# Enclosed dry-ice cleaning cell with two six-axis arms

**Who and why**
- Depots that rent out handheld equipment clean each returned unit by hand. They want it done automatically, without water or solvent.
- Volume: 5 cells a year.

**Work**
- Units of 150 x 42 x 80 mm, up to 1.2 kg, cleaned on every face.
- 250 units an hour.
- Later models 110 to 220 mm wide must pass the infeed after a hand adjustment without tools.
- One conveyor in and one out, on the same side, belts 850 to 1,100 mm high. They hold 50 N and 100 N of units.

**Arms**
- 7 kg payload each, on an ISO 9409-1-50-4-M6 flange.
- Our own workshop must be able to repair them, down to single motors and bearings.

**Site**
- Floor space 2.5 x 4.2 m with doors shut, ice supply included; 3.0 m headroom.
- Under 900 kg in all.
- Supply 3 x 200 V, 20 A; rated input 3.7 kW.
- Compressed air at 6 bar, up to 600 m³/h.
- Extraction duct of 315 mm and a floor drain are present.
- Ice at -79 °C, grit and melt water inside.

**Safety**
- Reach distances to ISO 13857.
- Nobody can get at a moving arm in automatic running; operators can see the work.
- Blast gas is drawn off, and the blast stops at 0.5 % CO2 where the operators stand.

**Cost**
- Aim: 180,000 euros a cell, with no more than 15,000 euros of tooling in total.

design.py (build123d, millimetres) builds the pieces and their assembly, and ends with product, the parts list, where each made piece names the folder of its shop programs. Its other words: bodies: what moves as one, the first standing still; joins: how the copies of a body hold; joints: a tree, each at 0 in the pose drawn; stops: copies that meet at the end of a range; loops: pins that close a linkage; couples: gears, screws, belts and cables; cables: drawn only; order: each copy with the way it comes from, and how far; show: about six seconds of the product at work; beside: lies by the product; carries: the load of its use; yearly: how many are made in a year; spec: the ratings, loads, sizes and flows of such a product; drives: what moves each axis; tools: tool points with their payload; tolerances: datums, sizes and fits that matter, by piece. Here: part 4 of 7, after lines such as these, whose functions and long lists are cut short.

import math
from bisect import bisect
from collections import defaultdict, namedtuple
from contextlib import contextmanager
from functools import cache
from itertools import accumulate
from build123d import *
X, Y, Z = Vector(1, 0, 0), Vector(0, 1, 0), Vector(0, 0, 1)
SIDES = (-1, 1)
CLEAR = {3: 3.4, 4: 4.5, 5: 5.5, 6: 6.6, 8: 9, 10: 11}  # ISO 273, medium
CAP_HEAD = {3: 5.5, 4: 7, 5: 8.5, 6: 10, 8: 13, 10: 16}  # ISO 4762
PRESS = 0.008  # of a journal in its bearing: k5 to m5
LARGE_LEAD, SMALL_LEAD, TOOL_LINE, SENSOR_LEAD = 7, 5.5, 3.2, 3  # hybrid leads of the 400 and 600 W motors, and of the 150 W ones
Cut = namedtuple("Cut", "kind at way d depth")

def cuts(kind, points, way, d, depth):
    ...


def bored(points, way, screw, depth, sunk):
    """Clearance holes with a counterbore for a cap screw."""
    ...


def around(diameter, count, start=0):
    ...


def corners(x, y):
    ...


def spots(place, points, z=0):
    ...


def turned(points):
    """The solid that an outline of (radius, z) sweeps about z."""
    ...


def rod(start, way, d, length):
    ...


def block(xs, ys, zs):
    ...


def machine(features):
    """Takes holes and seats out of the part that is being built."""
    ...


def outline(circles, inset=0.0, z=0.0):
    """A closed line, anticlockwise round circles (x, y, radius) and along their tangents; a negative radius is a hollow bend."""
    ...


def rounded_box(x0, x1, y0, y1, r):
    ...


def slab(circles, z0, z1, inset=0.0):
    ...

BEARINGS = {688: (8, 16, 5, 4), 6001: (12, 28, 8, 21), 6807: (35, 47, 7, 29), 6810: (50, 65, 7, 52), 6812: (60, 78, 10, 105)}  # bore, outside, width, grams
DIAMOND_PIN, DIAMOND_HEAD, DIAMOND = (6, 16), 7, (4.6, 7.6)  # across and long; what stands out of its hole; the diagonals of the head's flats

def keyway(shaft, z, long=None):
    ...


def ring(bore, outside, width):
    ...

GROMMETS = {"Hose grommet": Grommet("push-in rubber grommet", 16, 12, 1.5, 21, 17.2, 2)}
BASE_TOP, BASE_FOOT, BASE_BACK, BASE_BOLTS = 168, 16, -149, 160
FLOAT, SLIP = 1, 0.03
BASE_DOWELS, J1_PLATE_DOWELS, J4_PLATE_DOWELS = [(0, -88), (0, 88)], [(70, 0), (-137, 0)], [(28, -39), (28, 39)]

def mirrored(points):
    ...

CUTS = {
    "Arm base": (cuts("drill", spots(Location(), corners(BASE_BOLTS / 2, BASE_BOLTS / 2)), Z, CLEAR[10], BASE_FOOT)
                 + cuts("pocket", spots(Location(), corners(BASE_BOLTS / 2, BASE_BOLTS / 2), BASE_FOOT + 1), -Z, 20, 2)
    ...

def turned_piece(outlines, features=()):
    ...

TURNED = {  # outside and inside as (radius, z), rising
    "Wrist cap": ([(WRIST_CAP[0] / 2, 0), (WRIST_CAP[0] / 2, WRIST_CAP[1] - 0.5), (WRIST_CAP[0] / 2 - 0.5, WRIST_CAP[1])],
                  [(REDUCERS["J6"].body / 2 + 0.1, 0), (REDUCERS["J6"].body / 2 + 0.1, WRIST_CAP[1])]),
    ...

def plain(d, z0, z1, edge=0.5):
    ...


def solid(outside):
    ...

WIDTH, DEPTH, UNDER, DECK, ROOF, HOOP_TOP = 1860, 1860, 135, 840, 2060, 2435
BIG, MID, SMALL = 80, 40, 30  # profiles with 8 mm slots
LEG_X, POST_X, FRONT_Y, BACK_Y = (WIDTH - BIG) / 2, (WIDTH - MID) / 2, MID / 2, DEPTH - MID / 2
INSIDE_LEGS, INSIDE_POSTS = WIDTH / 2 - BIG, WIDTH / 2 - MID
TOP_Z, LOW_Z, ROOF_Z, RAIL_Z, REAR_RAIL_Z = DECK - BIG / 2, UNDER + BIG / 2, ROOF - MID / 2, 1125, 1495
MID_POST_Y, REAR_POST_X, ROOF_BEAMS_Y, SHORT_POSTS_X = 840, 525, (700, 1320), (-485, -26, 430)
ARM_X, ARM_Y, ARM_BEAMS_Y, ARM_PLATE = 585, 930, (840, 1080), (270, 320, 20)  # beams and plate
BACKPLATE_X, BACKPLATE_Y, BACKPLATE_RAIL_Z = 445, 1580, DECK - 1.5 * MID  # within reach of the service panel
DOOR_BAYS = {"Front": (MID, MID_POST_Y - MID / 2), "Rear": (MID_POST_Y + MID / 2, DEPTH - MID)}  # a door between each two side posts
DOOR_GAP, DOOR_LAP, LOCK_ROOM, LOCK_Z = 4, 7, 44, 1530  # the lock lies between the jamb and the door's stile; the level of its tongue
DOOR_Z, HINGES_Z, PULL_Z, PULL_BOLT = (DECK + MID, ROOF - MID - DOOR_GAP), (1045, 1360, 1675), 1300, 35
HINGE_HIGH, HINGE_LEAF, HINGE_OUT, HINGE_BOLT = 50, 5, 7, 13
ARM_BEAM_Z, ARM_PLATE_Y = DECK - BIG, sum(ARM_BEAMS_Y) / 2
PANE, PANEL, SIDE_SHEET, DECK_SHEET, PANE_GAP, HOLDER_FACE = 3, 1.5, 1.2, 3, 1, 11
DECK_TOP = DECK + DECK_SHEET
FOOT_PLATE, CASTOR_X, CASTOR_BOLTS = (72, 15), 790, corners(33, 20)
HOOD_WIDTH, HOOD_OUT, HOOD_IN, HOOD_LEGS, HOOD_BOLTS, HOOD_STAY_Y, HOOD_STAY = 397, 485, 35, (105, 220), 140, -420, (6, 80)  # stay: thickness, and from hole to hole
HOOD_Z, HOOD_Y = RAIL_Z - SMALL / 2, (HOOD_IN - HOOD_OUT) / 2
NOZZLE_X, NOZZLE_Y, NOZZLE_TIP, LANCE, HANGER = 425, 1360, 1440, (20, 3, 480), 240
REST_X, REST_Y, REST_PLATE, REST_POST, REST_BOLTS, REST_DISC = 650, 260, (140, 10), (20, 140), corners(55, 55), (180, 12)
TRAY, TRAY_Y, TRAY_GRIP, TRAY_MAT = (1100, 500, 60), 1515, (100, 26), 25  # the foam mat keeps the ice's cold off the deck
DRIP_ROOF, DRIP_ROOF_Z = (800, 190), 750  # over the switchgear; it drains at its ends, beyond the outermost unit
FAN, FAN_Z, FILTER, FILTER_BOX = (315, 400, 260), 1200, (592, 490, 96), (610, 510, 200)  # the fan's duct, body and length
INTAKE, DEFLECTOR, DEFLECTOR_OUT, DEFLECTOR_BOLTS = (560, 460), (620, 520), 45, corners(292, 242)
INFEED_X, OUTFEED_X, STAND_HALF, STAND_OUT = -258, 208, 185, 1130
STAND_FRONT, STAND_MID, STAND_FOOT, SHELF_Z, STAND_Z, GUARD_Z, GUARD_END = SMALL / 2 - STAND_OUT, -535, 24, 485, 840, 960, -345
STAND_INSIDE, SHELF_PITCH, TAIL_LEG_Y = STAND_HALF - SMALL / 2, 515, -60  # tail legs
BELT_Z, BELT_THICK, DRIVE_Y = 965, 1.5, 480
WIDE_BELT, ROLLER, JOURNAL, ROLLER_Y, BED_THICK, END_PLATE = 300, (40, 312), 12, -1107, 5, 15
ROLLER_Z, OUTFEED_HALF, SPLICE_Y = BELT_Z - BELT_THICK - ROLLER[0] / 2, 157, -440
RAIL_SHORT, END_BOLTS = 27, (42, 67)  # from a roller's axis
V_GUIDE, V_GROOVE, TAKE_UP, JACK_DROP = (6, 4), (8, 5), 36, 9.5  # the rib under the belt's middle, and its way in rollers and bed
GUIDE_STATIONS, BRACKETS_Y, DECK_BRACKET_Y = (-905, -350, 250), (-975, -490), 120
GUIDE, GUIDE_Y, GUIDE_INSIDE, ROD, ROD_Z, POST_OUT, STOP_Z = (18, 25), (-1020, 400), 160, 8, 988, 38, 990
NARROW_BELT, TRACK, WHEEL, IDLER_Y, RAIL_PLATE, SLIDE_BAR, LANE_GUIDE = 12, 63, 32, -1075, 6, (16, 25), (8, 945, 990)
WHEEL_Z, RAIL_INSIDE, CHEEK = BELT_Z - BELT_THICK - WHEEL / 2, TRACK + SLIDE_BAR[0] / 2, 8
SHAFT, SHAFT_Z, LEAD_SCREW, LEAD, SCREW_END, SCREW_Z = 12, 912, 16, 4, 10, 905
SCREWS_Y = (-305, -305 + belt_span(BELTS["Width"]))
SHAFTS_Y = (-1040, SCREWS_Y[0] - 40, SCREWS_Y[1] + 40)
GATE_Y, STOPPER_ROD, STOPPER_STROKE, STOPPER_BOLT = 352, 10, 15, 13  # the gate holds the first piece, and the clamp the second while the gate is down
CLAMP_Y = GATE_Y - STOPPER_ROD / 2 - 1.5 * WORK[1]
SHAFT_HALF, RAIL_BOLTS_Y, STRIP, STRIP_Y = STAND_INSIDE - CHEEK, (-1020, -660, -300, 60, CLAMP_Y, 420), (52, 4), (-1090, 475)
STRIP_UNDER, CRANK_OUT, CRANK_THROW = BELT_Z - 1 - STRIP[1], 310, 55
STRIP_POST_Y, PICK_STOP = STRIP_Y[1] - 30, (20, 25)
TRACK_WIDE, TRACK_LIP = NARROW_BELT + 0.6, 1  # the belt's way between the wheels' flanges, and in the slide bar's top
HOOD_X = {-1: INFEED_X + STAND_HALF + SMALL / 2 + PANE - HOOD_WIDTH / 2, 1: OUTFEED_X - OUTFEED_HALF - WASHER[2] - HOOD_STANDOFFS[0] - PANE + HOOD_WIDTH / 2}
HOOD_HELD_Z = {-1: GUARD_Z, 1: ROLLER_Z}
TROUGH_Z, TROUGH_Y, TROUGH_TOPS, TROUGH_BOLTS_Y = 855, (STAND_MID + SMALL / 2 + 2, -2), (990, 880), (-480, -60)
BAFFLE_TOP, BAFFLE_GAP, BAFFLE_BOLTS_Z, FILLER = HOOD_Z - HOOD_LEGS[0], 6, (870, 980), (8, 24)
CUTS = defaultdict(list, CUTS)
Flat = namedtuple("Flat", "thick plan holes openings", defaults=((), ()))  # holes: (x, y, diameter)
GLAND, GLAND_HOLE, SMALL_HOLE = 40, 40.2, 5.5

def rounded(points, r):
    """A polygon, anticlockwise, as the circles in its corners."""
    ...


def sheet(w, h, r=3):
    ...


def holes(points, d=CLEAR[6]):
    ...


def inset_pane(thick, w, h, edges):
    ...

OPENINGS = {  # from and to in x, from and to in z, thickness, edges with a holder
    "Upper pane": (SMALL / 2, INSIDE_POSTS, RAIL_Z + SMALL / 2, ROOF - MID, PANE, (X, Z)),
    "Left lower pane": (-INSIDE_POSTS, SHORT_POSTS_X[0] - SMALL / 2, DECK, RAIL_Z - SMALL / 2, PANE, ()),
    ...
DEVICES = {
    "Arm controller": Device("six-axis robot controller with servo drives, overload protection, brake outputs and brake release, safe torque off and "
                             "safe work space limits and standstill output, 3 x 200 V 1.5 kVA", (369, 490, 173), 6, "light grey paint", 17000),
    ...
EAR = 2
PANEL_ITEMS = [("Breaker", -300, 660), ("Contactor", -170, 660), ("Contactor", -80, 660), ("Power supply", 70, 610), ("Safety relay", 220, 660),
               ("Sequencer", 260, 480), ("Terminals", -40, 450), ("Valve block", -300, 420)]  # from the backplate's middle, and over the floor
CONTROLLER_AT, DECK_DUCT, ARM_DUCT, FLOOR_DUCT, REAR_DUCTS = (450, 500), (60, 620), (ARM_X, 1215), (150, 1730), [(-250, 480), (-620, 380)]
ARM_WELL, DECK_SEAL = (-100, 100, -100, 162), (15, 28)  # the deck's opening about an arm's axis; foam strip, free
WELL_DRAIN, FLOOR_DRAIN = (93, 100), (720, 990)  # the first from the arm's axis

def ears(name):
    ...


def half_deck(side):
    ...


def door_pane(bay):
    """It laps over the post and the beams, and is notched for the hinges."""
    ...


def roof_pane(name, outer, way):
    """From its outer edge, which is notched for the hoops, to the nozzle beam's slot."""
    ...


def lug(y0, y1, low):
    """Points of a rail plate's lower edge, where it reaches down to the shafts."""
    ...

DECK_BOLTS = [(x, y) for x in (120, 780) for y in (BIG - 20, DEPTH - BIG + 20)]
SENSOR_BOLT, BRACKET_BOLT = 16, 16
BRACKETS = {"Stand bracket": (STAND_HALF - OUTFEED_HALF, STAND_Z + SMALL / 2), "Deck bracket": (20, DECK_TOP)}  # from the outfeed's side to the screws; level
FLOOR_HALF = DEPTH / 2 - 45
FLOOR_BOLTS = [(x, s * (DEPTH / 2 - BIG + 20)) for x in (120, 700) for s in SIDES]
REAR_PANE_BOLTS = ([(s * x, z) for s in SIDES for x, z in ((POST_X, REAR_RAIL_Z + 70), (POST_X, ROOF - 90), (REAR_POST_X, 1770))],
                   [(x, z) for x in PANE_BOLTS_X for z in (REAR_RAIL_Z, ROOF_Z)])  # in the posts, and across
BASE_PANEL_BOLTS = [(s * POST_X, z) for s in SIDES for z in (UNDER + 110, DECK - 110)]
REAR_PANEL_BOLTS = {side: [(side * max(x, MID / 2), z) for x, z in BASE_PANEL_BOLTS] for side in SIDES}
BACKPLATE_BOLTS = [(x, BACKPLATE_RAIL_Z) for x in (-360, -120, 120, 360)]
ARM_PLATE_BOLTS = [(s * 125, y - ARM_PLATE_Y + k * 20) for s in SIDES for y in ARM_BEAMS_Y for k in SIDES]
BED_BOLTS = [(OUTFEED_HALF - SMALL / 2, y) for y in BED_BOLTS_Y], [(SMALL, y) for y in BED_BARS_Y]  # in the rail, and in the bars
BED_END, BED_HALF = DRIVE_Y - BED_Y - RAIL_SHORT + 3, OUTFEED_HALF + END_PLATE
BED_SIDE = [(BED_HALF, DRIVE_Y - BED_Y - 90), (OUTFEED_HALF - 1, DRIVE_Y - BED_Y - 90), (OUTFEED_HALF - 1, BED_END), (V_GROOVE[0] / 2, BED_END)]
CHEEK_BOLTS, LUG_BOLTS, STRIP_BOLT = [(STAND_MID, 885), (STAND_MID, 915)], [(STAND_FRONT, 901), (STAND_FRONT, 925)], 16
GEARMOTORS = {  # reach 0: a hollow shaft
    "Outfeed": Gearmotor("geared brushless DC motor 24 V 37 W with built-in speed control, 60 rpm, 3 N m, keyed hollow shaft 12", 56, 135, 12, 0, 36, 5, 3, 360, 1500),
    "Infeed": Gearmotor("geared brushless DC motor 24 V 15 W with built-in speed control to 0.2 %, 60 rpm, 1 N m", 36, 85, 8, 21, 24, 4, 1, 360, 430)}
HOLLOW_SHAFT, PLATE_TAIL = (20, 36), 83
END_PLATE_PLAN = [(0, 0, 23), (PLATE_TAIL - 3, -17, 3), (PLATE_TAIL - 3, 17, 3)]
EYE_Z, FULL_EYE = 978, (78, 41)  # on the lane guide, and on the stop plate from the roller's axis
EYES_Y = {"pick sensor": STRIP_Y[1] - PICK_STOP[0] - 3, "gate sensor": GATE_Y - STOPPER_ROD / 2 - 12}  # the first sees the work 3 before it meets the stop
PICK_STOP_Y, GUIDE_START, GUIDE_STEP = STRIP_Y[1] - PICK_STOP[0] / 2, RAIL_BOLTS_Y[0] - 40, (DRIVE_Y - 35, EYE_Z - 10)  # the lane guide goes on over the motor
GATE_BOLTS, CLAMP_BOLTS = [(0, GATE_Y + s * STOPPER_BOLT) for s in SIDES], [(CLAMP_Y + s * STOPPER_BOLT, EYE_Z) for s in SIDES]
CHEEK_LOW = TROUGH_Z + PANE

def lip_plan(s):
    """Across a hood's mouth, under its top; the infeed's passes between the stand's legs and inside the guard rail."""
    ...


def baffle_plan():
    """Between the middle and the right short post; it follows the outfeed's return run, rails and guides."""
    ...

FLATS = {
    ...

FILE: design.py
    **{name: inset_pane(thick, x1 - x0, z1 - z0, edges) for name, (x0, x1, z0, z1, thick, edges) in OPENINGS.items()},
    **{f"{bay} door pane": door_pane(bay) for bay in DOOR_BAYS},
    "Rear pane": Flat(PANE, rounded_box(-POST_X - 12, POST_X + 12, REAR_RAIL_Z - 18, ROOF - 2, 3), holes(sum(REAR_PANE_BOLTS, []), 8)),
    "Front roof pane": roof_pane("Front roof pane", 0, 1), "Rear roof pane": roof_pane("Rear roof pane", DEPTH, -1),
    "Side panel": Flat(SIDE_SHEET, rounded_box(5 - WIDTH / 2, WIDTH / 2 - 5, UNDER + 45, DECK - 45, 3), holes(BASE_PANEL_BOLTS)),
    "Rear panel": Flat(PANEL, rounded_box(5 - WIDTH / 2, -5, UNDER + 45, DECK - 85, 3),
                       holes(REAR_PANEL_BOLTS[-1]) + [(*REAR_DUCTS[0], GLAND_HOLE), (*REAR_DUCTS[1], GROMMETS["Hose grommet"].hole)]),
    "Service panel": Flat(PANEL, rounded_box(5, WIDTH / 2 - 5, UNDER + 45, DECK - 85, 3), holes(REAR_PANEL_BOLTS[1]),
                          [rounded_box(x, x + 160, z, z + 8, 3) for x in (200, 400, 600) for z in range(560, 700, 20)]),
    "Outfeed baffle": Flat(PANE, baffle_plan(), holes([(x, z) for x in SHORT_POSTS_X[1:] for z in BAFFLE_BOLTS_Z], 8)),
    "Hood filler": Flat(FILLER[0], rounded_box(-HOOD_OUT, 0, ROD_Z + ROD, ROD_Z + ROD + FILLER[1], 3)),  # narrows the slot beside the outfeed's left guide
    "Left lip": Flat(FILLER[0], lip_plan(-1)), "Right lip": Flat(FILLER[0], lip_plan(1)),
    "Deflector": Flat(1, sheet(*DEFLECTOR, 10), holes(DEFLECTOR_BOLTS)),
    "Tray mat": Flat(TRAY_MAT, sheet(TRAY[0] + 20, TRAY[1] + 20, 10)),
    "Tray end": Flat(PANEL, rounded_box(-TRAY[1] / 2, TRAY[1] / 2, 0, TRAY[2] + TRAY_GRIP[1] + 16, 2 + PANEL), (),
                     [rounded_box(-TRAY_GRIP[0] / 2, TRAY_GRIP[0] / 2, TRAY[2], TRAY[2] + TRAY_GRIP[1], 12)]),
    "Blue strip": Flat(PANEL, rounded_box(-23, 23, DECK + 50, RAIL_Z - SMALL / 2 - 1, 3), holes([(0, DECK + 70), (0, RAIL_Z - 40)])),
    "Name plate": Flat(1, sheet(128, 63, 2), holes(corners(59, 26.5), 3)),
    "Left deck": half_deck(-1), "Right deck": half_deck(1),
    "Floor": Flat(PANEL, rounded([(42, -FLOOR_HALF), (INSIDE_LEGS - 2, -FLOOR_HALF), (INSIDE_LEGS - 2, FLOOR_HALF), (42, FLOOR_HALF), (42, FLOOR_HALF - 38),
                              (1, FLOOR_HALF - 38), (1, 38 - FLOOR_HALF), (42, 38 - FLOOR_HALF)], 2),
                  holes(FLOOR_BOLTS + [(CONTROLLER_AT[0] + x, CONTROLLER_AT[1] - DEPTH / 2) for x, _ in ears("Arm controller")])
                  + [(FLOOR_DUCT[0], FLOOR_DUCT[1] - DEPTH / 2, GLAND_HOLE), (FLOOR_DRAIN[0], FLOOR_DRAIN[1] - DEPTH / 2, GROMMETS["Hose grommet"].hole)]),
    "Backplate": Flat(3, rounded_box(-400, 400, 300, BACKPLATE_RAIL_Z + 18, 5), holes(BACKPLATE_BOLTS)),
    "Arm plate": Flat(ARM_PLATE[2], sheet(*ARM_PLATE[:2], 10)),
    "Foot plate": Flat(FOOT_PLATE[1], sheet(FOOT_PLATE[0], FOOT_PLATE[0], 6)),
    "Rest plate": Flat(REST_PLATE[1], sheet(REST_PLATE[0], REST_PLATE[0], 5), holes(REST_BOLTS)),
    "Rest top": Flat(REST_PLATE[1], sheet(REST_PLATE[0], REST_PLATE[0], 5), holes(REST_BOLTS) + [(0, 0, 60)]),
    "Belt bed": Flat(BED_THICK, rounded(BED_SIDE + [(x, -y) for x, y in BED_SIDE[::-1]], 3), holes(sum(BED_BOLTS, []))),  # one half
    "End plate": Flat(END_PLATE, END_PLATE_PLAN),
    "Drive plate": Flat(END_PLATE, rounded_box(-46, PLATE_TAIL, -20, 20, 3)),
    "Stop plate": Flat(5, rounded_box(END_BOLTS[0] - 10, FULL_EYE[0] + 8, -14, STOP_Z - ROLLER_Z + 30, 3),
                       holes([(x, 0) for x in END_BOLTS] + [(sum(END_BOLTS) / 2, STOP_Z - ROLLER_Z), FULL_EYE])),
    "Guide post": Flat(12, rounded([(0, -10), (POST_OUT, -10), (POST_OUT, ROD_Z - ROLLER_Z + 13), (POST_OUT - 12, ROD_Z - ROLLER_Z + 13), (POST_OUT - 12, 10),
        (0, 10)], 2)),
    "Rail plate": Flat(RAIL_PLATE, rounded([(IDLER_Y - 17, SHAFT_Z - 17), *lug(0, SHAFTS_Y[0] + 20, SHAFT_Z - 17)[2:],
        *lug(SHAFTS_Y[1] - 20, SCREWS_Y[0] + 28, SCREW_Z - 20), *lug(SCREWS_Y[1] - 28, SHAFTS_Y[2] + 20, SCREW_Z - 20),
                                            (DRIVE_Y + 32, WHEEL_Z - 17), (DRIVE_Y + 32, WHEEL_Z + 16), (IDLER_Y - 17, WHEEL_Z + 16)], 4),
                       holes([(y, WHEEL_Z + 5) for y in RAIL_BOLTS_Y], SMALL_HOLE) + holes([(y, SCREW_Z) for y in SCREWS_Y], 22.4) + [(DRIVE_Y, WHEEL_Z, 16.2)],
                       [rounded_box(IDLER_Y - 7, IDLER_Y + 7, WHEEL_Z - 3.2, WHEEL_Z + 3.2, 3)]),
    "Lane guide": Flat(LANE_GUIDE[0], rounded([(GUIDE_START, LANE_GUIDE[1]), (GUIDE_STEP[0], LANE_GUIDE[1]), GUIDE_STEP, (STRIP_Y[1], GUIDE_STEP[1]),
                                               (STRIP_Y[1], LANE_GUIDE[2]), (GUIDE_START, LANE_GUIDE[2])], 4),
                       holes([(y, WHEEL_Z + 5) for y in RAIL_BOLTS_Y], SMALL_HOLE) + holes([(y, EYE_Z) for y in EYES_Y.values()], 8)
                       + [(CLAMP_Y, EYE_Z, STOPPER_ROD + 1)] + holes(CLAMP_BOLTS, CLEAR[4])),
    "Infeed cheek": Flat(CHEEK, rounded([(STAND_MID - 15, CHEEK_LOW), (SHAFTS_Y[2] - 30, CHEEK_LOW), (SHAFTS_Y[2] - 15, DECK_TOP), (SHAFTS_Y[2] + 30, DECK_TOP),
        (SHAFTS_Y[2] + 30, 930), (STAND_MID - 15, 930)], 4),
                         holes(CHEEK_BOLTS + [(y, SHAFT_Z) for y in SHAFTS_Y[1:]])),
    "Shaft lug": Flat(CHEEK, rounded_box(STAND_FRONT - 14, SHAFTS_Y[0] + 15, 891, 935, 4), holes(LUG_BOLTS + [(SHAFTS_Y[0], SHAFT_Z)])),
    "Centre strip": Flat(STRIP[1], rounded_box(-STRIP[0] / 2, STRIP[0] / 2, *STRIP_Y, 3),
                         holes([(s * STRIP_BOLT, y) for s in SIDES for y in (*SHAFTS_Y, PICK_STOP_Y)] + [(0, STRIP_POST_Y)] + GATE_BOLTS, CLEAR[4])
                         + [(0, GATE_Y, STOPPER_ROD + 1)]),
}
WALL_BOLTS, FAN_BOLTS, FAN_FLANGE, BOX_FOOT = (-700, 0, 700), corners(205, 205), 3, 325
WALL_HIGH, WALL_FOOT = REAR_RAIL_Z + MID / 2 - DECK_TOP, 34
CUTS["Hood stay"] = cuts("tap", [(0, HOOD_STAY[1], 0)], Z, 6, HOOD_STAY[0])
CUTS["Lane guide"] = (cuts("tap", [(y + u, EYE_Z, 0) for y in EYES_Y.values() for u, _ in ears("Photo sensor")], Z, 3, LANE_GUIDE[0])
                      + cuts("sink", spots(Location(), CLAMP_BOLTS, LANE_GUIDE[0]), -Z, 8.96, 0))
CUTS["Backplate"] = cuts("tap", [(-x, z + e, 0) for name, x, z in PANEL_ITEMS for e, _ in ears(name)], Z, 4, FLATS["Backplate"].thick)
ARM_ON_PLATE = Pos(0, ARM_Y - ARM_PLATE_Y, ARM_PLATE[2]) * Rot(0, 0, -90)
CUTS["Arm plate"] = (cuts("drill", spots(Location(), ARM_PLATE_BOLTS, ARM_PLATE[2]), -Z, CLEAR[6], ARM_PLATE[2])
                     + cuts("blind ream", spots(ARM_ON_PLATE, BASE_DOWELS), -Z, 5.98, DIAMOND_PIN[1] - DIAMOND_HEAD)
                     + cuts("tap", spots(ARM_ON_PLATE, corners(BASE_BOLTS / 2, BASE_BOLTS / 2)) + [ARM_ON_PLATE.position + Vector(WELL_DRAIN)], -Z, 10,
                            ARM_PLATE[2]))
CUTS["Foot plate"] = cuts("drill", [(20, 20, 0), (-20, -20, 0)], Z, CLEAR[8], FOOT_PLATE[1]) + cuts("tap", [(0, 0, 0)], Z, 16, FOOT_PLATE[1])
CUTS["Belt bed"] = cuts("sink", spots(Location(), sum(BED_BOLTS, []), BED_THICK), -Z, 13.44, 0)
CUTS["Centre strip"] = cuts("sink", [(x, y, STRIP[1]) for x, y, _ in FLATS["Centre strip"].holes if y not in (PICK_STOP_Y, GATE_Y)], -Z, 8.96, 0)
ROLLER_SEAT = cuts("seat", [(0, 0, 0)], Z, BEARINGS[6001][1] + 0.02, BEARINGS[6001][2])  # H7: the outer ring stands still under its load, and slides in
CUTS["End plate"] = cuts("drill", [(x, 0, 0) for x in END_BOLTS], Z, CLEAR[6], END_PLATE) + ROLLER_SEAT + cuts("pocket", [(0, 0, 0)], Z, 24, BEARINGS[6001][2] + 2)
CUTS["Drive plate"] = (cuts("drill", [(x, 0, 0) for x in (END_BOLTS[0] + 8, END_BOLTS[1] + 6)], Z, CLEAR[6], END_PLATE)
                       + ROLLER_SEAT + cuts("pocket", [(0, 0, 0)], Z, 24, END_PLATE + 0.5)
                       + cuts("tap", [(s * GEARMOTORS["Outfeed"].ears, 0, 0) for s in SIDES], Z, 5, END_PLATE))
CUTS["Stop plate"] = cuts("tap", [(FULL_EYE[0], FULL_EYE[1] + x, 0) for x, _ in ears("Photo sensor")], Z, 3, 5)

CUTS["Guide post"] = (cuts("drill", [(POST_OUT, 0, 6)], -X, CLEAR[6], POST_OUT) + cuts("ream", [(POST_OUT, ROD_Z - ROLLER_Z, 6)], -X, ROD + 0.03, 12)
                      + cuts("tap", [(POST_OUT - 6, ROD_Z - ROLLER_Z + 13, 6)], -Y, 4, 10))
CUTS["Rail plate"] = (cuts("ream", [(y, SHAFT_Z, 0) for y in SHAFTS_Y], Z, SHAFT + 4, RAIL_PLATE)
                      + cuts("tap", [(y + s * 17, SCREW_Z, 0) for y in SCREWS_Y for s in SIDES] + [(DRIVE_Y + s * GEARMOTORS["Infeed"].ears, WHEEL_Z, 0)
                          for s in SIDES], Z, 4, RAIL_PLATE))
CUTS["Infeed cheek"] = cuts("ream", [(y, SCREW_Z, 0) for y in SCREWS_Y], Z, SCREW_END + 4, CHEEK) + cuts("blind tap",
    [(SHAFTS_Y[2] + 10, DECK_TOP, CHEEK / 2)] + [(y, CHEEK_LOW, CHEEK / 2) for y in TROUGH_BOLTS_Y], Y, 5, 12)


BRUSHED, EDGE_BREAK = ("Side panel", "Rear panel", "Service panel", "Floor", "Centre strip"), 0.25  # too large to tumble: their cut edges are broken with a brush


def flat(name):
    f = FLATS[name]
    with BuildPart() as part:
        with BuildSketch():
            add(Face(outline(f.plan)))
            for opening in f.openings:
                add(Face(outline(opening)), mode=Mode.SUBTRACT)
            for x, y, d in f.holes:
                with Locations((x, y)):
                    Circle(d / 2, mode=Mode.SUBTRACT)
        extrude(amount=f.thick)
        if name in BRUSHED:
            chamfer([e for side in part.faces().filter_by(Axis.Z) for wire in side.wires() for e in wire.edges() if not e.is_closed], EDGE_BREAK)
        machine(CUTS[name])
    return part.part


def make_hood_stay():
    return flat("Hood stay")


def make_upper_pane():
    return flat("Upper pane")


def make_left_lower_pane():
    return flat("Left lower pane")


def make_right_lower_pane():
    return flat("Right lower pane")


def make_front_panel():
    return flat("Front panel")


def make_front_door_pane():
    return flat("Front door pane")


def make_rear_door_pane():
    return flat("Rear door pane")


def make_rear_pane():
    return flat("Rear pane")


def make_front_roof_pane():
    return flat("Front roof pane")


def make_rear_roof_pane():
    return flat("Rear roof pane")


def make_side_panel():
    return flat("Side panel")


def make_rear_panel():
    return flat("Rear panel")


def make_service_panel():
    return flat("Service panel")


def make_outfeed_baffle():
    return flat("Outfeed baffle")


def make_hood_filler():
    return flat("Hood filler")


def make_left_lip():
    return flat("Left lip")


def make_right_lip():
    return flat("Right lip")


def make_deflector():
    return flat("Deflector")


def make_tray_mat():
    return flat("Tray mat")


def make_tray_end():
    return flat("Tray end")


def make_blue_strip():
    return flat("Blue strip")


def make_name_plate():
    return flat("Name plate")


def make_left_deck():
    return flat("Left deck")


def make_right_deck():
    return flat("Right deck")


def make_floor():
    return flat("Floor")


def make_backplate():
    return flat("Backplate")


def make_arm_plate():
    return flat("Arm plate")


def make_foot_plate():
    return flat("Foot plate")


def make_rest_plate():
    return flat("Rest plate")


def make_rest_top():
    return flat("Rest top")


def make_shelf():
    return flat("Shelf")


def make_belt_bed():
    return flat("Belt bed")


def make_end_plate():
    return flat("End plate")


def make_drive_plate():
    return flat("Drive plate")


def make_stop_plate():
    return flat("Stop plate")


def make_guide_post():
    return flat("Guide post")


def make_rail_plate():
    return flat("Rail plate")


def make_lane_guide():
    return flat("Lane guide")


def make_infeed_cheek():
    return flat("Infeed cheek")


def make_shaft_lug():
    return flat("Shaft lug")


def make_centre_strip():
    return flat("Centre strip")


# size: outside; flanges: {direction of the edge: (height, holes (along, up, diameter))}; notches, open to a flange's edge: (direction, along, up, width)
Fold = namedtuple("Fold", "thick radius size flanges holes openings notches", defaults=((), ()))
TROUGH_MIDDLE, FAN_UP = Vector(HOOD_X[-1], sum(TROUGH_Y) / 2, TROUGH_Z), FAN_Z - DECK_TOP - WALL_HIGH / 2
TROUGH_BOLTS = [(INFEED_X + s * (STAND_INSIDE - CHEEK / 2), y) for s in SIDES for y in TROUGH_BOLTS_Y]
FOLDS = {
    **{name: Fold(PANE, 4, (HOOD_WIDTH, HOOD_OUT + HOOD_IN),
                  {180: (HOOD_LEGS[0], [(s * (HOOD_Y - HOOD_STAY_Y), HOOD_Z - HOOD_HELD_Z[s] - HOOD_STAY[1], CLEAR[6])]),
                   0: (HOOD_LEGS[1], [(s * (HOOD_STAY_Y - HOOD_Y), HOOD_Z - HOOD_HELD_Z[s], CLEAR[6])])},
                  holes([(k * HOOD_BOLTS, s * (FRONT_Y - HOOD_Y)) for k in SIDES])) for s, name in ((-1, "Left hood"), (1, "Right hood"))},
    "Splash wall": Fold(PANEL, 2, (2 * INSIDE_POSTS - 4, WALL_HIGH),
                        {270: (WALL_FOOT, holes([(s * x, DEPTH - MID - y) for s in SIDES for x, y in DECK_BOLTS[1::2]]))},
                        holes([(x, WALL_HIGH / 2 - MID / 2) for x in WALL_BOLTS])
                        + holes([(x, y + FAN_UP) for x, y in DEFLECTOR_BOLTS]), [[(x, y + FAN_UP, r) for x, y, r in sheet(*INTAKE, 10)]]),
    "Infeed trough": Fold(PANE, 4, (HOOD_WIDTH, TROUGH_Y[1] - TROUGH_Y[0]),
                          {180: (TROUGH_TOPS[0] - TROUGH_Z, [(TROUGH_MIDDLE.Y - HOOD_STAY_Y, GUARD_Z - TROUGH_Z, CLEAR[6])]), 0: (TROUGH_TOPS[1] - TROUGH_Z, [])},
                          holes([(x - TROUGH_MIDDLE.X, y - TROUGH_MIDDLE.Y) for x, y in TROUGH_BOLTS], 6),
                          notches=[(180, TROUGH_MIDDLE.Y - SCREWS_Y[0], SCREW_Z - TROUGH_Z, SCREW_END + 2)]),
    "Drip roof": Fold(1, 1, DRIP_ROOF, {270: (BACKPLATE_RAIL_Z + 12 - DRIP_ROOF_Z, [(x, BACKPLATE_RAIL_Z - DRIP_ROOF_Z, CLEAR[6]) for x, _ in BACKPLATE_BOLTS]),
                                        90: (15, [])}, []),
    "Debris tray": Fold(PANEL, 2, TRAY[:2], {a: (TRAY[2], []) for a in (90, 270)}, []),
    **{name: Fold(3, 3, (foot + 14, 60), {180: (ROLLER_Z + 12 - z, [(0, ROLLER_Z - z, CLEAR[6])])}, holes([(foot / 2 - 7, s * BRACKET_BOLT) for s in SIDES]))
       for name, (foot, z) in BRACKETS.items()},
}


def fold_layout(name):
    """For each flange: its direction, how far its outside lies from the middle, and its length."""
    f = FOLDS[name]
    return [(a, f.size[a % 180 > 0] / 2, f.size[a % 180 == 0]) for a in f.flanges]


def fold_base(name):
    """What stays flat: from and to in x, from and to in y."""
    f = FOLDS[name]
    reach = lambda a: f.size[a % 180 > 0] / 2 - (f.radius + f.thick) * (a in f.flanges)
    return (-reach(180), reach(0)), (-reach(270), reach(90))


def folded(name):
    f = FOLDS[name]
    bend = f.radius + f.thick
    with BuildPart() as part:
        add(block(*fold_base(name), (0, f.thick)))
        for a, out, length in fold_layout(name):
            high, drilled = f.flanges[a]
            edge = Plane.XZ.rotated((0, 0, a))
            with BuildSketch(edge):
                with Locations((out - bend, bend)):
                    Circle(bend)
                    Circle(f.radius, mode=Mode.SUBTRACT)
                    Rectangle(bend, bend, align=(Align.MIN, Align.MAX), mode=Mode.INTERSECT)
                with Locations((out, bend)):
                    Rectangle(f.thick, high - bend, align=(Align.MAX, Align.MIN))
            extrude(amount=length / 2, both=True)
            machine([Cut("drill", (Rot(0, 0, a) * Pos(out, u, v)).position, -edge.x_dir, d, f.thick) for u, v, d in drilled])
        machine([Cut("drill", Vector(x, y), Z, d, f.thick) for x, y, d in f.holes])
        for opening in f.openings:
            add(slab(opening, 0, f.thick), mode=Mode.SUBTRACT)
        for a, u, v, wide in f.notches:
            inside = Rot(0, 0, a) * Plane.YZ.offset(f.size[a % 180 > 0] / 2 - f.thick).location
            add(inside * slab([(u, v, wide / 2), (u, f.flanges[a][0], wide / 2)], 0, f.thick), mode=Mode.SUBTRACT)
    return part.part


def make_left_hood():
    return folded("Left hood")


def make_right_hood():
    return folded("Right hood")


def make_splash_wall():
    return folded("Splash wall")


def make_infeed_trough():
    return folded("Infeed trough")


def make_drip_roof():
    return folded("Drip roof")


def make_debris_tray():
    return folded("Debris tray")


def make_stand_bracket():
    return folded("Stand bracket")


def make_deck_bracket():
    return folded("Deck bracket")


# ---------------------------------------------------------------- the cell: sawn and turned pieces

Stock = namedtuple("Stock", "across length")  # across: (width, height) of a flat bar, or (diameter, wall); the length runs along z
STOCKS = {
    "Side guide": Stock(GUIDE, GUIDE_Y[1] - GUIDE_Y[0]), "Strip block": Stock((20, 60), STRIP[0] - 4), "Pick stop": Stock(PICK_STOP, STRIP[0] - 4),
}
SLIDE_BAR_LONG = DRIVE_Y - IDLER_Y - 2 * 24
ROUND_STOCKS = {"Long guide rod": Stock((ROD, 0), 43), "Short guide rod": Stock((ROD, 0), 25), "Lance": Stock(LANCE[:2], LANCE[2]),
                "Strip post": Stock((16, 0), STRIP_UNDER - DECK_TOP)}
BLOCK_DROP = STRIP_UNDER - SHAFT_Z - 30  # of the shaft below the block's middle
CUTS["Slide bar"] = cuts("tap", [(SLIDE_BAR[0] / 2, WHEEL_Z + 5 - (BELT_Z - BELT_THICK - SLIDE_BAR[1] / 2), y - IDLER_Y - 24) for y in RAIL_BOLTS_Y], -X, 5,
                         SLIDE_BAR[0])
GUIDE_BOLTS = [(GUIDE[0] / 2, 0, y - GUIDE_Y[0]) for y in GUIDE_STATIONS]
CUTS["Side guide"] = cuts("drill", GUIDE_BOLTS, -X, CLEAR[4], GUIDE[0]) + cuts("sink", GUIDE_BOLTS, -X, 8.96, 0)
CUTS["Long guide rod"] = CUTS["Short guide rod"] = cuts("blind tap", [(0, 0, 0)], Z, 4, 9)
CUTS["Strip post"] = cuts("blind tap", [(0, 0, 0)], Z, 6, 12) + cuts("blind tap", [(0, 0, STRIP_UNDER - DECK_TOP)], -Z, 4, 10)
CUTS["Strip block"] = (cuts("ream", [(0, -BLOCK_DROP, 0)], Z, SHAFT + 0.03, STRIP[0] - 4) + cuts("tap", [(10, -BLOCK_DROP, STRIP[0] / 2 - 2)], -X, 4, 5)
                       + cuts("blind tap", [(0, 30, STRIP[0] / 2 - 2 + s * STRIP_BOLT) for s in SIDES], -Y, 4, 10))
CUTS["Pick stop"] = cuts("blind tap", [(0, PICK_STOP[1] / 2, STRIP[0] / 2 - 2 + s * STRIP_BOLT) for s in SIDES], -Y, 4, 10)


def slide_bar_section():
    """A belt guide profile: the belt's way lies between two lips toward +y, and each side has a slot."""
    half, top = SLIDE_BAR[0] / 2, SLIDE_BAR[1] / 2
    side = [(half, -top), (half, -9), (half - 3, -9), (half - 3, -5), (half, -5), (half, top + TRACK_LIP), (TRACK_WIDE / 2, top + TRACK_LIP), (TRACK_WIDE / 2, top)]
    return side + mirrored(side[::-1])


def sawn(name):
    with BuildPart() as part:
        with BuildSketch():
            if name in STOCKS:
                Rectangle(*STOCKS[name].across)
            else:
                d, wall = ROUND_STOCKS[name].across
                Circle(d / 2)
                if wall:
                    Circle(d / 2 - wall, mode=Mode.SUBTRACT)
        extrude(amount={**STOCKS, **ROUND_STOCKS}[name].length)
        machine(CUTS[name])
    return part.part


def make_slide_bar():
    with BuildPart() as part:
        with BuildSketch():
            Polygon(*slide_bar_section(), align=None)
        extrude(amount=SLIDE_BAR_LONG)
        machine(CUTS["Slide bar"])
    return part.part


def make_pick_stop():
    return sawn("Pick stop")


def make_side_guide():
    return sawn("Side guide")


def make_strip_block():
    return sawn("Strip block")


def make_long_guide_rod():
    return sawn("Long guide rod")


def make_short_guide_rod():
    return sawn("Short guide rod")


def make_lance():
    return sawn("Lance")


def make_strip_post():
    return sawn("Strip post")


def journal(side, driven=False):
    """A roller's end, from its tip to the barrel; a driven one goes on into the gearmotor."""
    end, seat, stub = ROLLER[1] / 2, (JOURNAL + PRESS) / 2, (JOURNAL - SLIP) / 2
    tip, shoulder = OUTFEED_HALF + BEARINGS[6001][2], OUTFEED_HALF
    start = [(stub - 0.5, DRIVE_TIP), (stub, DRIVE_TIP - 0.5), (stub, tip + 0.5), (seat, tip)] if driven else [(seat - 0.5, tip), (seat, tip - 0.5)]
    return [(r, side * z) for r, z in (*start, (seat, shoulder), (8, shoulder), (8, end), (ROLLER[0] / 2 - 0.5, end), (ROLLER[0] / 2, end - 0.5))]


DRIVE_TIP, DRIVE_KEY = BED_HALF + HOLLOW_SHAFT[1] - 2, BED_HALF + 20
GROOVES = {  # round the middle: across the floor, and wide
    "End roller": (ROLLER[0] - 2 * V_GROOVE[1], V_GROOVE[0]), "Drive roller": (ROLLER[0] - 2 * V_GROOVE[1], V_GROOVE[0]), "Drive wheel": (WHEEL, TRACK_WIDE)}
WHEEL_WIDE, NOZZLE_LONG, NOZZLE_SOCKET = NARROW_BELT + 3, 90, 10
LANCE_TOP = NOZZLE_TIP + NOZZLE_LONG - NOZZLE_SOCKET + LANCE[2]
TURNED.update({
    "Rest post": solid(plain(REST_POST[0], 0, REST_POST[1])),
    "Guide shaft": solid(plain(SHAFT, -SHAFT_HALF, SHAFT_HALF)),
    "Rest disc": (plain(REST_DISC[0], 0, REST_DISC[1], 1), [(50, 0), (50, 6), (62, 6), (66, REST_DISC[1])]),
    "End roller": solid(journal(-1) + journal(1)[::-1]),
    "Drive roller": solid(journal(-1) + journal(1, True)[::-1]),
    "Drive wheel": (plain(WHEEL + 2 * TRACK_LIP, -WHEEL_WIDE / 2, WHEEL_WIDE / 2, 0.3), [(4.01, -WHEEL_WIDE / 2), (4.01, WHEEL_WIDE / 2)]),
    "Nozzle": ([(6.5, 0), (7, 0.5), (12.5, 60), (12.5, NOZZLE_LONG)],
               [(4, 0), (4, 62), (7, NOZZLE_LONG - 12), (7, NOZZLE_LONG - NOZZLE_SOCKET), (LANCE[0] / 2 + 0.1, NOZZLE_LONG - NOZZLE_SOCKET),
                (LANCE[0] / 2 + 0.1, NOZZLE_LONG)]),
})
CUTS["Rest post"] = cuts("blind tap", [(0, 0, 0)], Z, 6, 16) + cuts("blind tap", [(0, 0, REST_POST[1])], -Z, 6, 16)
CUTS["Guide shaft"] = cuts("blind tap", [(0, 0, -SHAFT_HALF)], Z, 6, 14) + cuts("blind tap", [(0, 0, SHAFT_HALF)], -Z, 6, 14)
CUTS["Rest disc"] = cuts("drill", spots(Location(), REST_BOLTS, REST_DISC[1]), -Z, CAP_HEAD[6] + 0.5, REST_DISC[1])  # it drops over the heads, to be changed for each kind of work
CUTS["Drive wheel"] = cuts("tap", [(WHEEL / 2, 0, 0)], -X, 4, 13)


def make_rest_post():
    return turned_piece(TURNED["Rest post"], CUTS["Rest post"])


def make_guide_shaft():
    return turned_piece(TURNED["Guide shaft"], CUTS["Guide shaft"])


def make_rest_disc():
    return turned_piece(TURNED["Rest disc"], CUTS["Rest disc"])


def grooved(name, keyways=()):
    floor, wide = GROOVES[name]
    with BuildPart() as part:
        add(turned_piece(TURNED[name]))
        add([Pos(0, 0, -wide / 2) * ring(floor, 2 * floor, wide), *keyways], mode=Mode.SUBTRACT)
        machine(CUTS[name])
    return part.part


def make_end_roller():
    return grooved("End roller")


def make_drive_roller():
    return grooved("Drive roller", [keyway(JOURNAL, DRIVE_KEY)])


def make_drive_wheel():
    return grooved("Drive wheel")


def make_nozzle():
    return turned_piece(TURNED["Nozzle"], CUTS["Nozzle"])


# ---------------------------------------------------------------- the cell: bought units


def make_device(name):
    d = DEVICES[name]
    long, wide, high = d.size
    with BuildPart() as unit:
        with BuildSketch():
            RectangleRounded(long, wide, min(4, wide / 6))
        extrude(amount=high)
        with BuildSketch():
            RectangleRounded(long + 4 * d.screw + 4, min(wide, 4 * d.screw), 1.5)
            with Locations(*ears(name)):
                Circle(CLEAR[d.screw] / 2, mode=Mode.SUBTRACT)
        extrude(amount=EAR)
        with BuildSketch(Plane.XY.offset(high)):  # the sunk front, with a knob on those that are set by hand
            RectangleRounded(0.8 * long, 0.75 * wide, 1.5)
            if name in ("Reset button", "Isolator"):
                Circle(wide / 4, mode=Mode.SUBTRACT)
        extrude(amount=-min(4, high / 15), mode=Mode.SUBTRACT)
    return unit.part


SPEED_BOX, SPEED_TOP, SPEED_BOLTS, SPEED_FRONT = (120, 100, 70), -23, (-52, 52), 10  # wide, high, deep; its top below its screws


def make_speed_display():
    with BuildPart() as glass:
        add(block((4 - SPEED_BOX[0] / 2, SPEED_BOX[0] / 2 - 4), (SPEED_TOP - 40, SPEED_TOP - 8), (SPEED_FRONT - 2, SPEED_FRONT)))
    return glass.part


def make_speed_controller():
    """On its hanger, which lies on z = 0 with y looking up."""
    wide, high, deep = SPEED_BOX
    with BuildPart() as unit:
        add([slab(rounded_box(-wide / 2 - 2, wide / 2 + 2, SPEED_TOP - high, 12, 2), 0, EAR),
             slab(rounded_box(-wide / 2, wide / 2, SPEED_TOP - high, SPEED_TOP, 4), SPEED_FRONT - deep, SPEED_FRONT),
             rod((32, SPEED_TOP - 72, SPEED_FRONT), Z, 36, 8)])  # the dial
        add(make_speed_display(), mode=Mode.SUBTRACT)
        machine(cuts("drill", [(x, 0, 0) for x in SPEED_BOLTS], Z, CLEAR[6], EAR))
    return unit.part


JUNCTION, JUNCTION_UP, JUNCTION_BOLTS, JUNCTION_LID = (80, 104, 70), 20, (-30, 30), 5  # wide, deep, high; its floor above its screws


def make_junction_box():
    """Its foot lies on z = 0, with y looking down; the lid looks along -x."""
    wide, deep, high = JUNCTION
    front = Plane.YZ.offset(-deep / 2) * Pos(-JUNCTION_UP - high / 2, wide / 2)
    with BuildPart() as box:
        add(front * slab(sheet(high, wide, 3), 0, JUNCTION_LID))
        add(front * slab(sheet(high, wide, 3), JUNCTION_LID, JUNCTION_LID + 1, 1))
        add(front * slab(sheet(high, wide, 3), JUNCTION_LID + 1, deep))
        add([front * rod((u, v, 0), -Z, 7, 2) for u, v in corners(high / 2 - 5, wide / 2 - 5)])  # the lid's screws
        add(block((-42, 42), (-JUNCTION_UP - 5, 12), (0, EAR)))
        machine(cuts("drill", [(u, 0, 0) for u in JUNCTION_BOLTS], Z, CLEAR[6], EAR))
    return box.part


def make_selector_knob():
    with BuildPart() as knob:
        add([rod((0, 0, 0), Z, 30, 6), slab(sheet(28, 8, 3), 6, 24)])
    return knob.part


FEET = {16: (60, 22, 147), 6: (30, 17, 47)}  # pad, its height, top of the stem


def make_foot(d):
    pad, high, top = FEET[d]
    with BuildPart() as foot:
        add(turned([(0, 0), (pad / 2, 0), (pad / 2, 0.2 * high), (0.8 * d, 0.6 * high), (0.8 * d, high), (d / 2, high), (d / 2, top), (0, top)]))
    return foot.part


NUTS = {4: (7, 3.2), 6: (10, 5.2), 16: (24, 14.8), 40: (50, 9.5)}  # across flats, height


def make_nut(d):
    flats, high = NUTS[d]
    with BuildPart() as nut:
        with BuildSketch():
            RegularPolygon(flats / 2, 6, major_radius=False)
            Circle(d / 2, mode=Mode.SUBTRACT)
        extrude(amount=high)
    return nut.part


def make_castor():
    """Hangs from z = 0, clear of the floor while the feet carry the cell."""
    with BuildPart() as castor:
        add([slab(sheet(86, 64, 6), -3, 0), rod((0, 0, -3), -Z, 48, 16), rod((-15, 24, -82), X, 76, 30), rod((-20, 24, -82), X, 12, 40)])
        with BuildSketch(Plane.YZ.offset(-20), Plane.YZ.offset(17)):
            Polygon((-12, -12), (14, -92), (34, -92), (30, -50), (13, -12), align=None)
        extrude(amount=3)
        machine(cuts("drill", spots(Location(), CASTOR_BOLTS), -Z, CLEAR[6], 3))
    return castor.part


GLAND_THREAD, GLAND_HIGH = 15, 46
DECK_LEADS = {"stop": 4, "front sensor": 3, "side sensor": 3, "Front door": 5, "Rear door": 5, "belt": 5, "second belt": 5, "pick sensor": 3}
STOPPER_LEADS = {"gate sensor": 3, **{(name, k): TOOL_LINE for name in ("gate", "clamp") for k in SIDES}}
GLANDS = {  # the holes of each one's insert: lead, x, y, diameter
    "Left floor gland": {"reset": (8, 8, 4), "tower": (-7, 7, 10), "touch panel": (-6, -6, 12), "belts": (8, -7, 8), "run": (12.5, 1.5, 6)},
    "Right floor gland": {"full sensor": (-6, 0, 3), "CO2 monitor": (6, 0, 4)},
    "Mains gland": {"mains": (7, 0, 15), "feeder": (-8, 5, 8), "fan": (-8, -5, 7), "dump valve": (0, -12, 5), "pendant": (0, 12.5, 6)},
    "Arm gland": {"arm": (0, 0, 16), -1: (-11, 0, TOOL_LINE), 1: (11, 0, TOOL_LINE)},
    **{name: {lead: (*at, d) for (lead, d), at in zip(DECK_LEADS.items(), around(26, 8, -90)[:count])}
       for name, count in (("Left deck gland", 8), ("Right deck gland", 6))},
}
GLANDS["Left deck gland"].update({lead: (*at, d) for (lead, d), at in zip(STOPPER_LEADS.items(), around(11, 5))})


def make_gland(name):
    """Its hexagon lies on z = 0, and its thread looks down."""
    with BuildPart() as gland:
        with BuildSketch():
            RegularPolygon(26.5, 6, major_radius=False)
        extrude(amount=11)
        add(turned([(0, -GLAND_THREAD), (GLAND / 2, -GLAND_THREAD), (GLAND / 2, 0), (23, 0), (23, 20), (26.5, 20), (26.5, 38), (20, GLAND_HIGH),
                    (0, GLAND_HIGH)]))
        for x, y, d in GLANDS[name].values():
            with Locations((x, y)):
                Hole(d / 2)
    return gland.part


def make_gland_nut():
    return make_nut(GLAND)


NIPPLE = (8, 24)  # its thread, and from the plate to its tip


def make_drain_nipple():
    with BuildPart() as nipple:
        with BuildSketch():
            RegularPolygon(7, 6, major_radius=False)
        extrude(amount=5)
        add([rod((0, 0, 0), -Z, 10, NIPPLE[0]), rod((0, 0, 0), Z, 9, NIPPLE[1])])
        Hole(3)
    return nipple.part


def make_deck_seal():
    with BuildPart() as seal:
        well = rounded_box(*ARM_WELL, 12)
        extrude(Face(outline(well, -DECK_SEAL[0]), [outline(well)]), amount=DECK_SEAL[1], dir=-Z)
    return seal.part


CLIP_CABLE, CLIP_OUT, CLIP_UP, CLIP_LEG = 15, 16, 10.3, 2.2


def make_cable_clip():
    """The screw's hole is the origin; the cable runs along y."""
    with BuildPart() as clip:
        add([rod((CLIP_OUT, -7.5, CLIP_UP), Y, 2 * CLIP_UP - 0.2, 15), block((-7.5, CLIP_OUT), (-7.5, 7.5), (0, CLIP_LEG))])
        machine(cuts("drill", [(0, 0, 0)], Z, 6.4, CLIP_LEG) + cuts("drill", [(CLIP_OUT, -7.5, CLIP_UP)], Y, CLIP_CABLE, 15))
    return clip.part


TIE_BASE, TIE_LOOP, TIES_Z, TIE_Y = (19, 4), 14.4, (1635, 1400, 1090, 865, 380), 15


def make_cable_tie():
    """On its base; the cables run along y."""
    centre = (0, -1.8, TIE_BASE[1] + TIE_LOOP / 2)
    with BuildPart() as tie:
        add([slab(sheet(TIE_BASE[0], TIE_BASE[0], 2), 0, TIE_BASE[1] - 0.5), rod(centre, Y, TIE_LOOP + 2.4, 3.6)])
        add(rod(centre, Y, TIE_LOOP, 3.6), mode=Mode.SUBTRACT)
    return tie.part


def make_earth_tag():
    with BuildPart() as tag:
        add([rod((0, 0, 0), Z, 14, 1), block((0, 14), (-3, 3), (0, 1)), rod((12, 0, 3.2), X, 6.2, 12)])
        Hole(3.2)
    return tag.part


LOCK, LOCK_HEAD, LOCK_BOLTS = (30, 36, 155), 20, (-45, -120)  # wide, deep, long; its top and its screws, from the tongue
LOCK_PIN, LOCK_STROKE, TONGUE, ACTUATOR_BOLTS = 8, 10, (16, 3), (-18, 18)


def make_guard_lock():
    """The origin lies on the jamb, level with the tongue, whose slot runs along x."""
    (wide, deep, long), (tongue, thick), pin = LOCK, TONGUE, (0, LOCK[1] / 2, LOCK_STROKE - TONGUE[1])
    with BuildPart() as case:
        add(slab(rounded_box(-wide / 2, wide / 2, 0, deep, 2), LOCK_HEAD - long, LOCK_HEAD))
        add(block((-wide, wide), ((deep - tongue) / 2 - 2, (deep + tongue) / 2 + 2), (-thick / 2 - 1, thick / 2 + 1)), mode=Mode.SUBTRACT)
        machine(cuts("drill", [pin], -Z, LOCK_PIN + 0.08, 30 + LOCK_STROKE) + bored([(0, deep, z) for z in LOCK_BOLTS], -Y, 6, deep, 7))
    return case.part


def make_lock_bolt():
    """Drawn back, as it is while the arms stand; a spring shoots it through the tongue."""
    with BuildPart() as pin:
        add(turned_piece(solid(plain(LOCK_PIN, -TONGUE[1] - 30, -TONGUE[1]))))
    return pin.part


def make_guard_actuator():
    """In the lock's frame, with x looking outward: its foot lies on the stile, and its arm passes between lock and pane."""
    (wide, deep, _), (tongue, thick), stile = LOCK, TONGUE, LOCK_ROOM + DOOR_GAP
    slot_x, arm = (MID - SMALL) / 2, (wide / 2 + 1.5, wide / 2 + 4.5)
    with BuildPart() as actuator:
        add([block((slot_x - 10, arm[1]), (stile - 3, stile), (-28, 28)), block(arm, ((deep - tongue) / 2, stile), (-12, 12)),
             block((-12, arm[1]), ((deep - tongue) / 2, (deep + tongue) / 2), (-thick / 2, thick / 2))])
        machine(cuts("drill", [(slot_x, stile, z) for z in ACTUATOR_BOLTS], -Y, CLEAR[6], 3) + cuts("drill", [(0, deep / 2, thick / 2)], -Z, LOCK_PIN + 2, thick))
    return actuator.part


KNUCKLE, HINGE_PIN, HINGE_AHEAD = 6.5, 6, 0.5  # the pin's axis lies just over the post's edge
# The stay's arm turns under the door, and its pin runs in a track on the side beam, whose end stops the door. There the arm pulls 141 from the hinge:
# 100 N on the rear door's pull give 640 N in it
DOOR_SWING, STAY_OUT, STAY_ARM, STAY_BAR, STAY_PIN, STAY_Z, STAY_TRACK, STAY_BOLTS = 110, 270, 420, (20, 4), 10, DECK + 17, (24, 12), (-20, 20)


def stay_pins(swing):
    """Where the arm's two pins lie, from the hinge's axis, for a door on the right."""
    door, across = Vector(-HINGE_OUT - SMALL / 2, -STAY_OUT).rotate(Axis.Z, swing), -HINGE_OUT - MID / 2
    return door, Vector(across, door.Y - math.sqrt(STAY_ARM**2 - (door.X - across) ** 2))


STAY_SLOT = stay_pins(0)[1].Y - 2, stay_pins(DOOR_SWING)[1].Y
TRACK_BOLTS = STAY_SLOT[0] - 22, STAY_SLOT[1] + 22, STAY_SLOT[1] + 46


def make_stay_track():
    """It lies on z = 0; y counts from the hinge."""
    (wide, high), r = STAY_TRACK, STAY_PIN / 2 + 0.04
    with BuildPart() as track:
        add(slab(rounded_box(-wide / 2, wide / 2, TRACK_BOLTS[0] - 10, TRACK_BOLTS[2] + 10, 3), 0, high))
        add(slab([(0, STAY_SLOT[0], r), (0, STAY_SLOT[1] - 0.04, r)], 2, high), mode=Mode.SUBTRACT)
        machine(cuts("drill", [(0, y, 0) for y in TRACK_BOLTS], Z, CLEAR[6], high))
    return track.part


def make_stay_arm():
    """Its eye is the origin, and its pin lies along x."""
    wide, thick = STAY_BAR
    with BuildPart() as arm:
        add([slab([(0, 0, wide / 2), (STAY_ARM, 0, wide / 2)], 0, thick), rod((STAY_ARM, 0, 0), -Z, STAY_PIN, STAY_Z - DECK - 3)])
        machine(cuts("drill", [(0, 0, 0)], Z, STAY_PIN + 0.08, thick))
    return arm.part


def make_stay_pivot():
    """The arm's eye is the origin; the angle lies under the door's rail and on its inner face, toward -x."""
    rail, thick, long = DOOR_Z[0] - STAY_Z, STAY_BAR[1], (STAY_BOLTS[0] - 10, STAY_BOLTS[1] + 10)
    with BuildPart() as pivot:
        add(turned([(0, -2.5), (8, -2.5), (8, -0.05), (STAY_PIN / 2, -0.05), (STAY_PIN / 2, thick + 0.05), (8, thick + 0.05), (8, rail), (0, rail)]))
        add([block((-SMALL / 2 - thick, 10), long, (rail - thick, rail)), block((-SMALL / 2 - thick, -SMALL / 2), long, (rail - thick, rail + SMALL - 4))])
        machine(cuts("drill", [(-SMALL / 2, y, rail + SMALL / 2) for y in STAY_BOLTS], -X, CLEAR[6], thick))
    return pivot.part


def hinge_plate(reach, bolt):
    """z runs along the pin, and the plate lies on a profile toward -x."""
    with BuildPart() as plate:
        add(block((-HINGE_OUT, HINGE_LEAF - HINGE_OUT), (0, reach), (-HINGE_HIGH / 2, HINGE_HIGH / 2)))
        machine(cuts("drill", [(-HINGE_OUT, bolt, s * HINGE_BOLT) for s in SIDES], X, CLEAR[6], HINGE_LEAF))
    return plate.part


def make_hinge_leaf():
    """With the two outer knuckles."""
    with BuildPart() as leaf:
        add(hinge_plate(MID / 2 + 9, MID / 2 - HINGE_AHEAD))
        add(rod((0, 0, -HINGE_HIGH / 4 - 0.05), Z, 2 * KNUCKLE + 2, HINGE_HIGH / 2 + 0.1), mode=Mode.SUBTRACT)
        add([rod((0, 0, s * (HINGE_HIGH / 4 + 0.05)), Z * s, 2 * KNUCKLE, HINGE_HIGH / 4 - 0.05) for s in SIDES])
        Hole(HINGE_PIN / 2 + 0.03)
    return leaf.part


def make_hinge_wing():
    with BuildPart() as wing:
        add(hinge_plate(-HINGE_AHEAD - DOOR_GAP - SMALL + 2, -HINGE_AHEAD - DOOR_GAP - SMALL / 2))
        add([rod((0, 0, s * HINGE_HIGH / 4), Z * s, 2 * KNUCKLE + 2, HINGE_HIGH) for s in SIDES], mode=Mode.SUBTRACT)
        Cylinder(KNUCKLE, HINGE_HIGH / 2)
        Cylinder(HINGE_PIN / 2, HINGE_HIGH)
    return wing.part


def make_door_pull():
    """Its foot lies on z = 0; the lip looks along y."""
    with BuildPart() as pull:
        with BuildSketch(Plane.YZ):
            Polygon((-10, 0), (13, 0), (13, 21), (31, 21), (31, 24), (10, 24), (10, 3), (-10, 3), align=None)
        extrude(amount=PULL_BOLT + 15, both=True)
        machine(cuts("drill", [(s * PULL_BOLT, 0, 0) for s in SIDES], Z, CLEAR[6], 3))
    return pull.part


BOX_WALL, BOX_RIM = 1, 8
BOX_CUTS = (cuts("tap", spots(Location(), DEFLECTOR_BOLTS), Z, 6, BOX_RIM) + cuts("tap", spots(Location(), FAN_BOLTS, FILTER_BOX[2]), -Z, 6, BOX_RIM))
BOX_FEET = {-1: REAR_RAIL_Z - MID / 2 - FAN_Z, 1: FAN_Z - DECK}  # up to the rear rail, and down to the rear beam

def make_filter_box():
    """z = 0 lies on the splash wall's back, and y looks down. The filter is changed through the door at +x."""
    wide, high, deep = FILTER_BOX
    with BuildPart() as box:
        add(slab(sheet(wide, high, 3), 0, deep))
        add([slab(sheet(*INTAKE, 10), 0, BOX_RIM), slab(sheet(wide, high, 3), BOX_RIM, deep - BOX_WALL, BOX_WALL), rod((0, 0, deep), -Z, FAN[0] - 2, BOX_WALL)],
            mode=Mode.SUBTRACT)
        add([rod((x, y, deep), -Z, 12, BOX_RIM) for x, y in FAN_BOLTS])  # rivet nuts
        back = BOX_RIM + FILTER[2]
        add(slab(sheet(wide, high, 3), back - 10, back + 2) - block((-FILTER[0] / 2, FILTER[0] / 2), (-FILTER[1] / 2, FILTER[1] / 2), (0, back))
            - slab(sheet(*INTAKE, 10), 0, deep))  # the filter's frame
        add(Plane.YZ * slab(rounded_box(4 - high / 2, high / 2 - 4, 4, FILTER[2] + 24, 3), wide / 2, wide / 2 + 2))
        add([rod((wide / 2, s * 200, FILTER[2] / 2 + 14), X, 24, 14) for s in SIDES])  # the door's quarter-turn latches
        for s, reach in BOX_FEET.items():
            add([block((-wide / 2, wide / 2), (s * high / 2, s * reach), (4, 6)), block((-BOX_FOOT - 12, BOX_FOOT + 12), (s * (reach - 3), s * reach), (4, 34))])
            machine(cuts("drill", [(k * BOX_FOOT, s * reach, MID / 2) for k in SIDES], Y * -s, CLEAR[6], 3))
        machine(BOX_CUTS)
    return box.part


def make_filter():
    """Its pleats are drawn flat"""
    wide, high, deep = FILTER
    with BuildPart() as panel:
        add(block((-wide / 2, wide / 2), (-high / 2, high / 2), (0, deep)))
        add([slab(sheet(*INTAKE, 3), z, z + 4) for z in (0, deep - 4)], mode=Mode.SUBTRACT)
    return panel.part


def make_fan():
    """z = 0 lies on the filter box's back. The impeller is drawn as a disc on struts"""
    duct, body, long = FAN
    shell = [(duct / 2, 0), (duct / 2, 30), (body / 2, 70), (body / 2, long - 70), (duct / 2, long - 30), (duct / 2, long)]
    with BuildPart() as fan:
        add([slab(sheet(2 * FAN_BOLTS[-1][0] + 30, 2 * FAN_BOLTS[-1][1] + 30, 10), 0, FAN_FLANGE), turned([(0, 0), *shell, (0, long)])])
        add(turned([(0, 0), *((r - 1, z) for r, z in shell), (0, long)]), mode=Mode.SUBTRACT)
        add([rod((0, 0, 90), Z, 0.8 * duct, 70), block((0.5 - body / 2, body / 2 - 0.5), (-10, 10), (158, 160))])
        machine(cuts("drill", spots(Location(), FAN_BOLTS), Z, CLEAR[6], FAN_FLANGE))
    return fan.part


STOPPER, STOPPER_BORE, STOPPER_PISTON, STOPPER_TIP = (36, 26, 42), 16, (-31, -23), STRIP[1] - 0.5  # piston and tip, drawn in
STOPPER_CUTS = cuts("tap", [(s * STOPPER_BOLT, 0, 0) for s in SIDES], -Z, 4, 10)
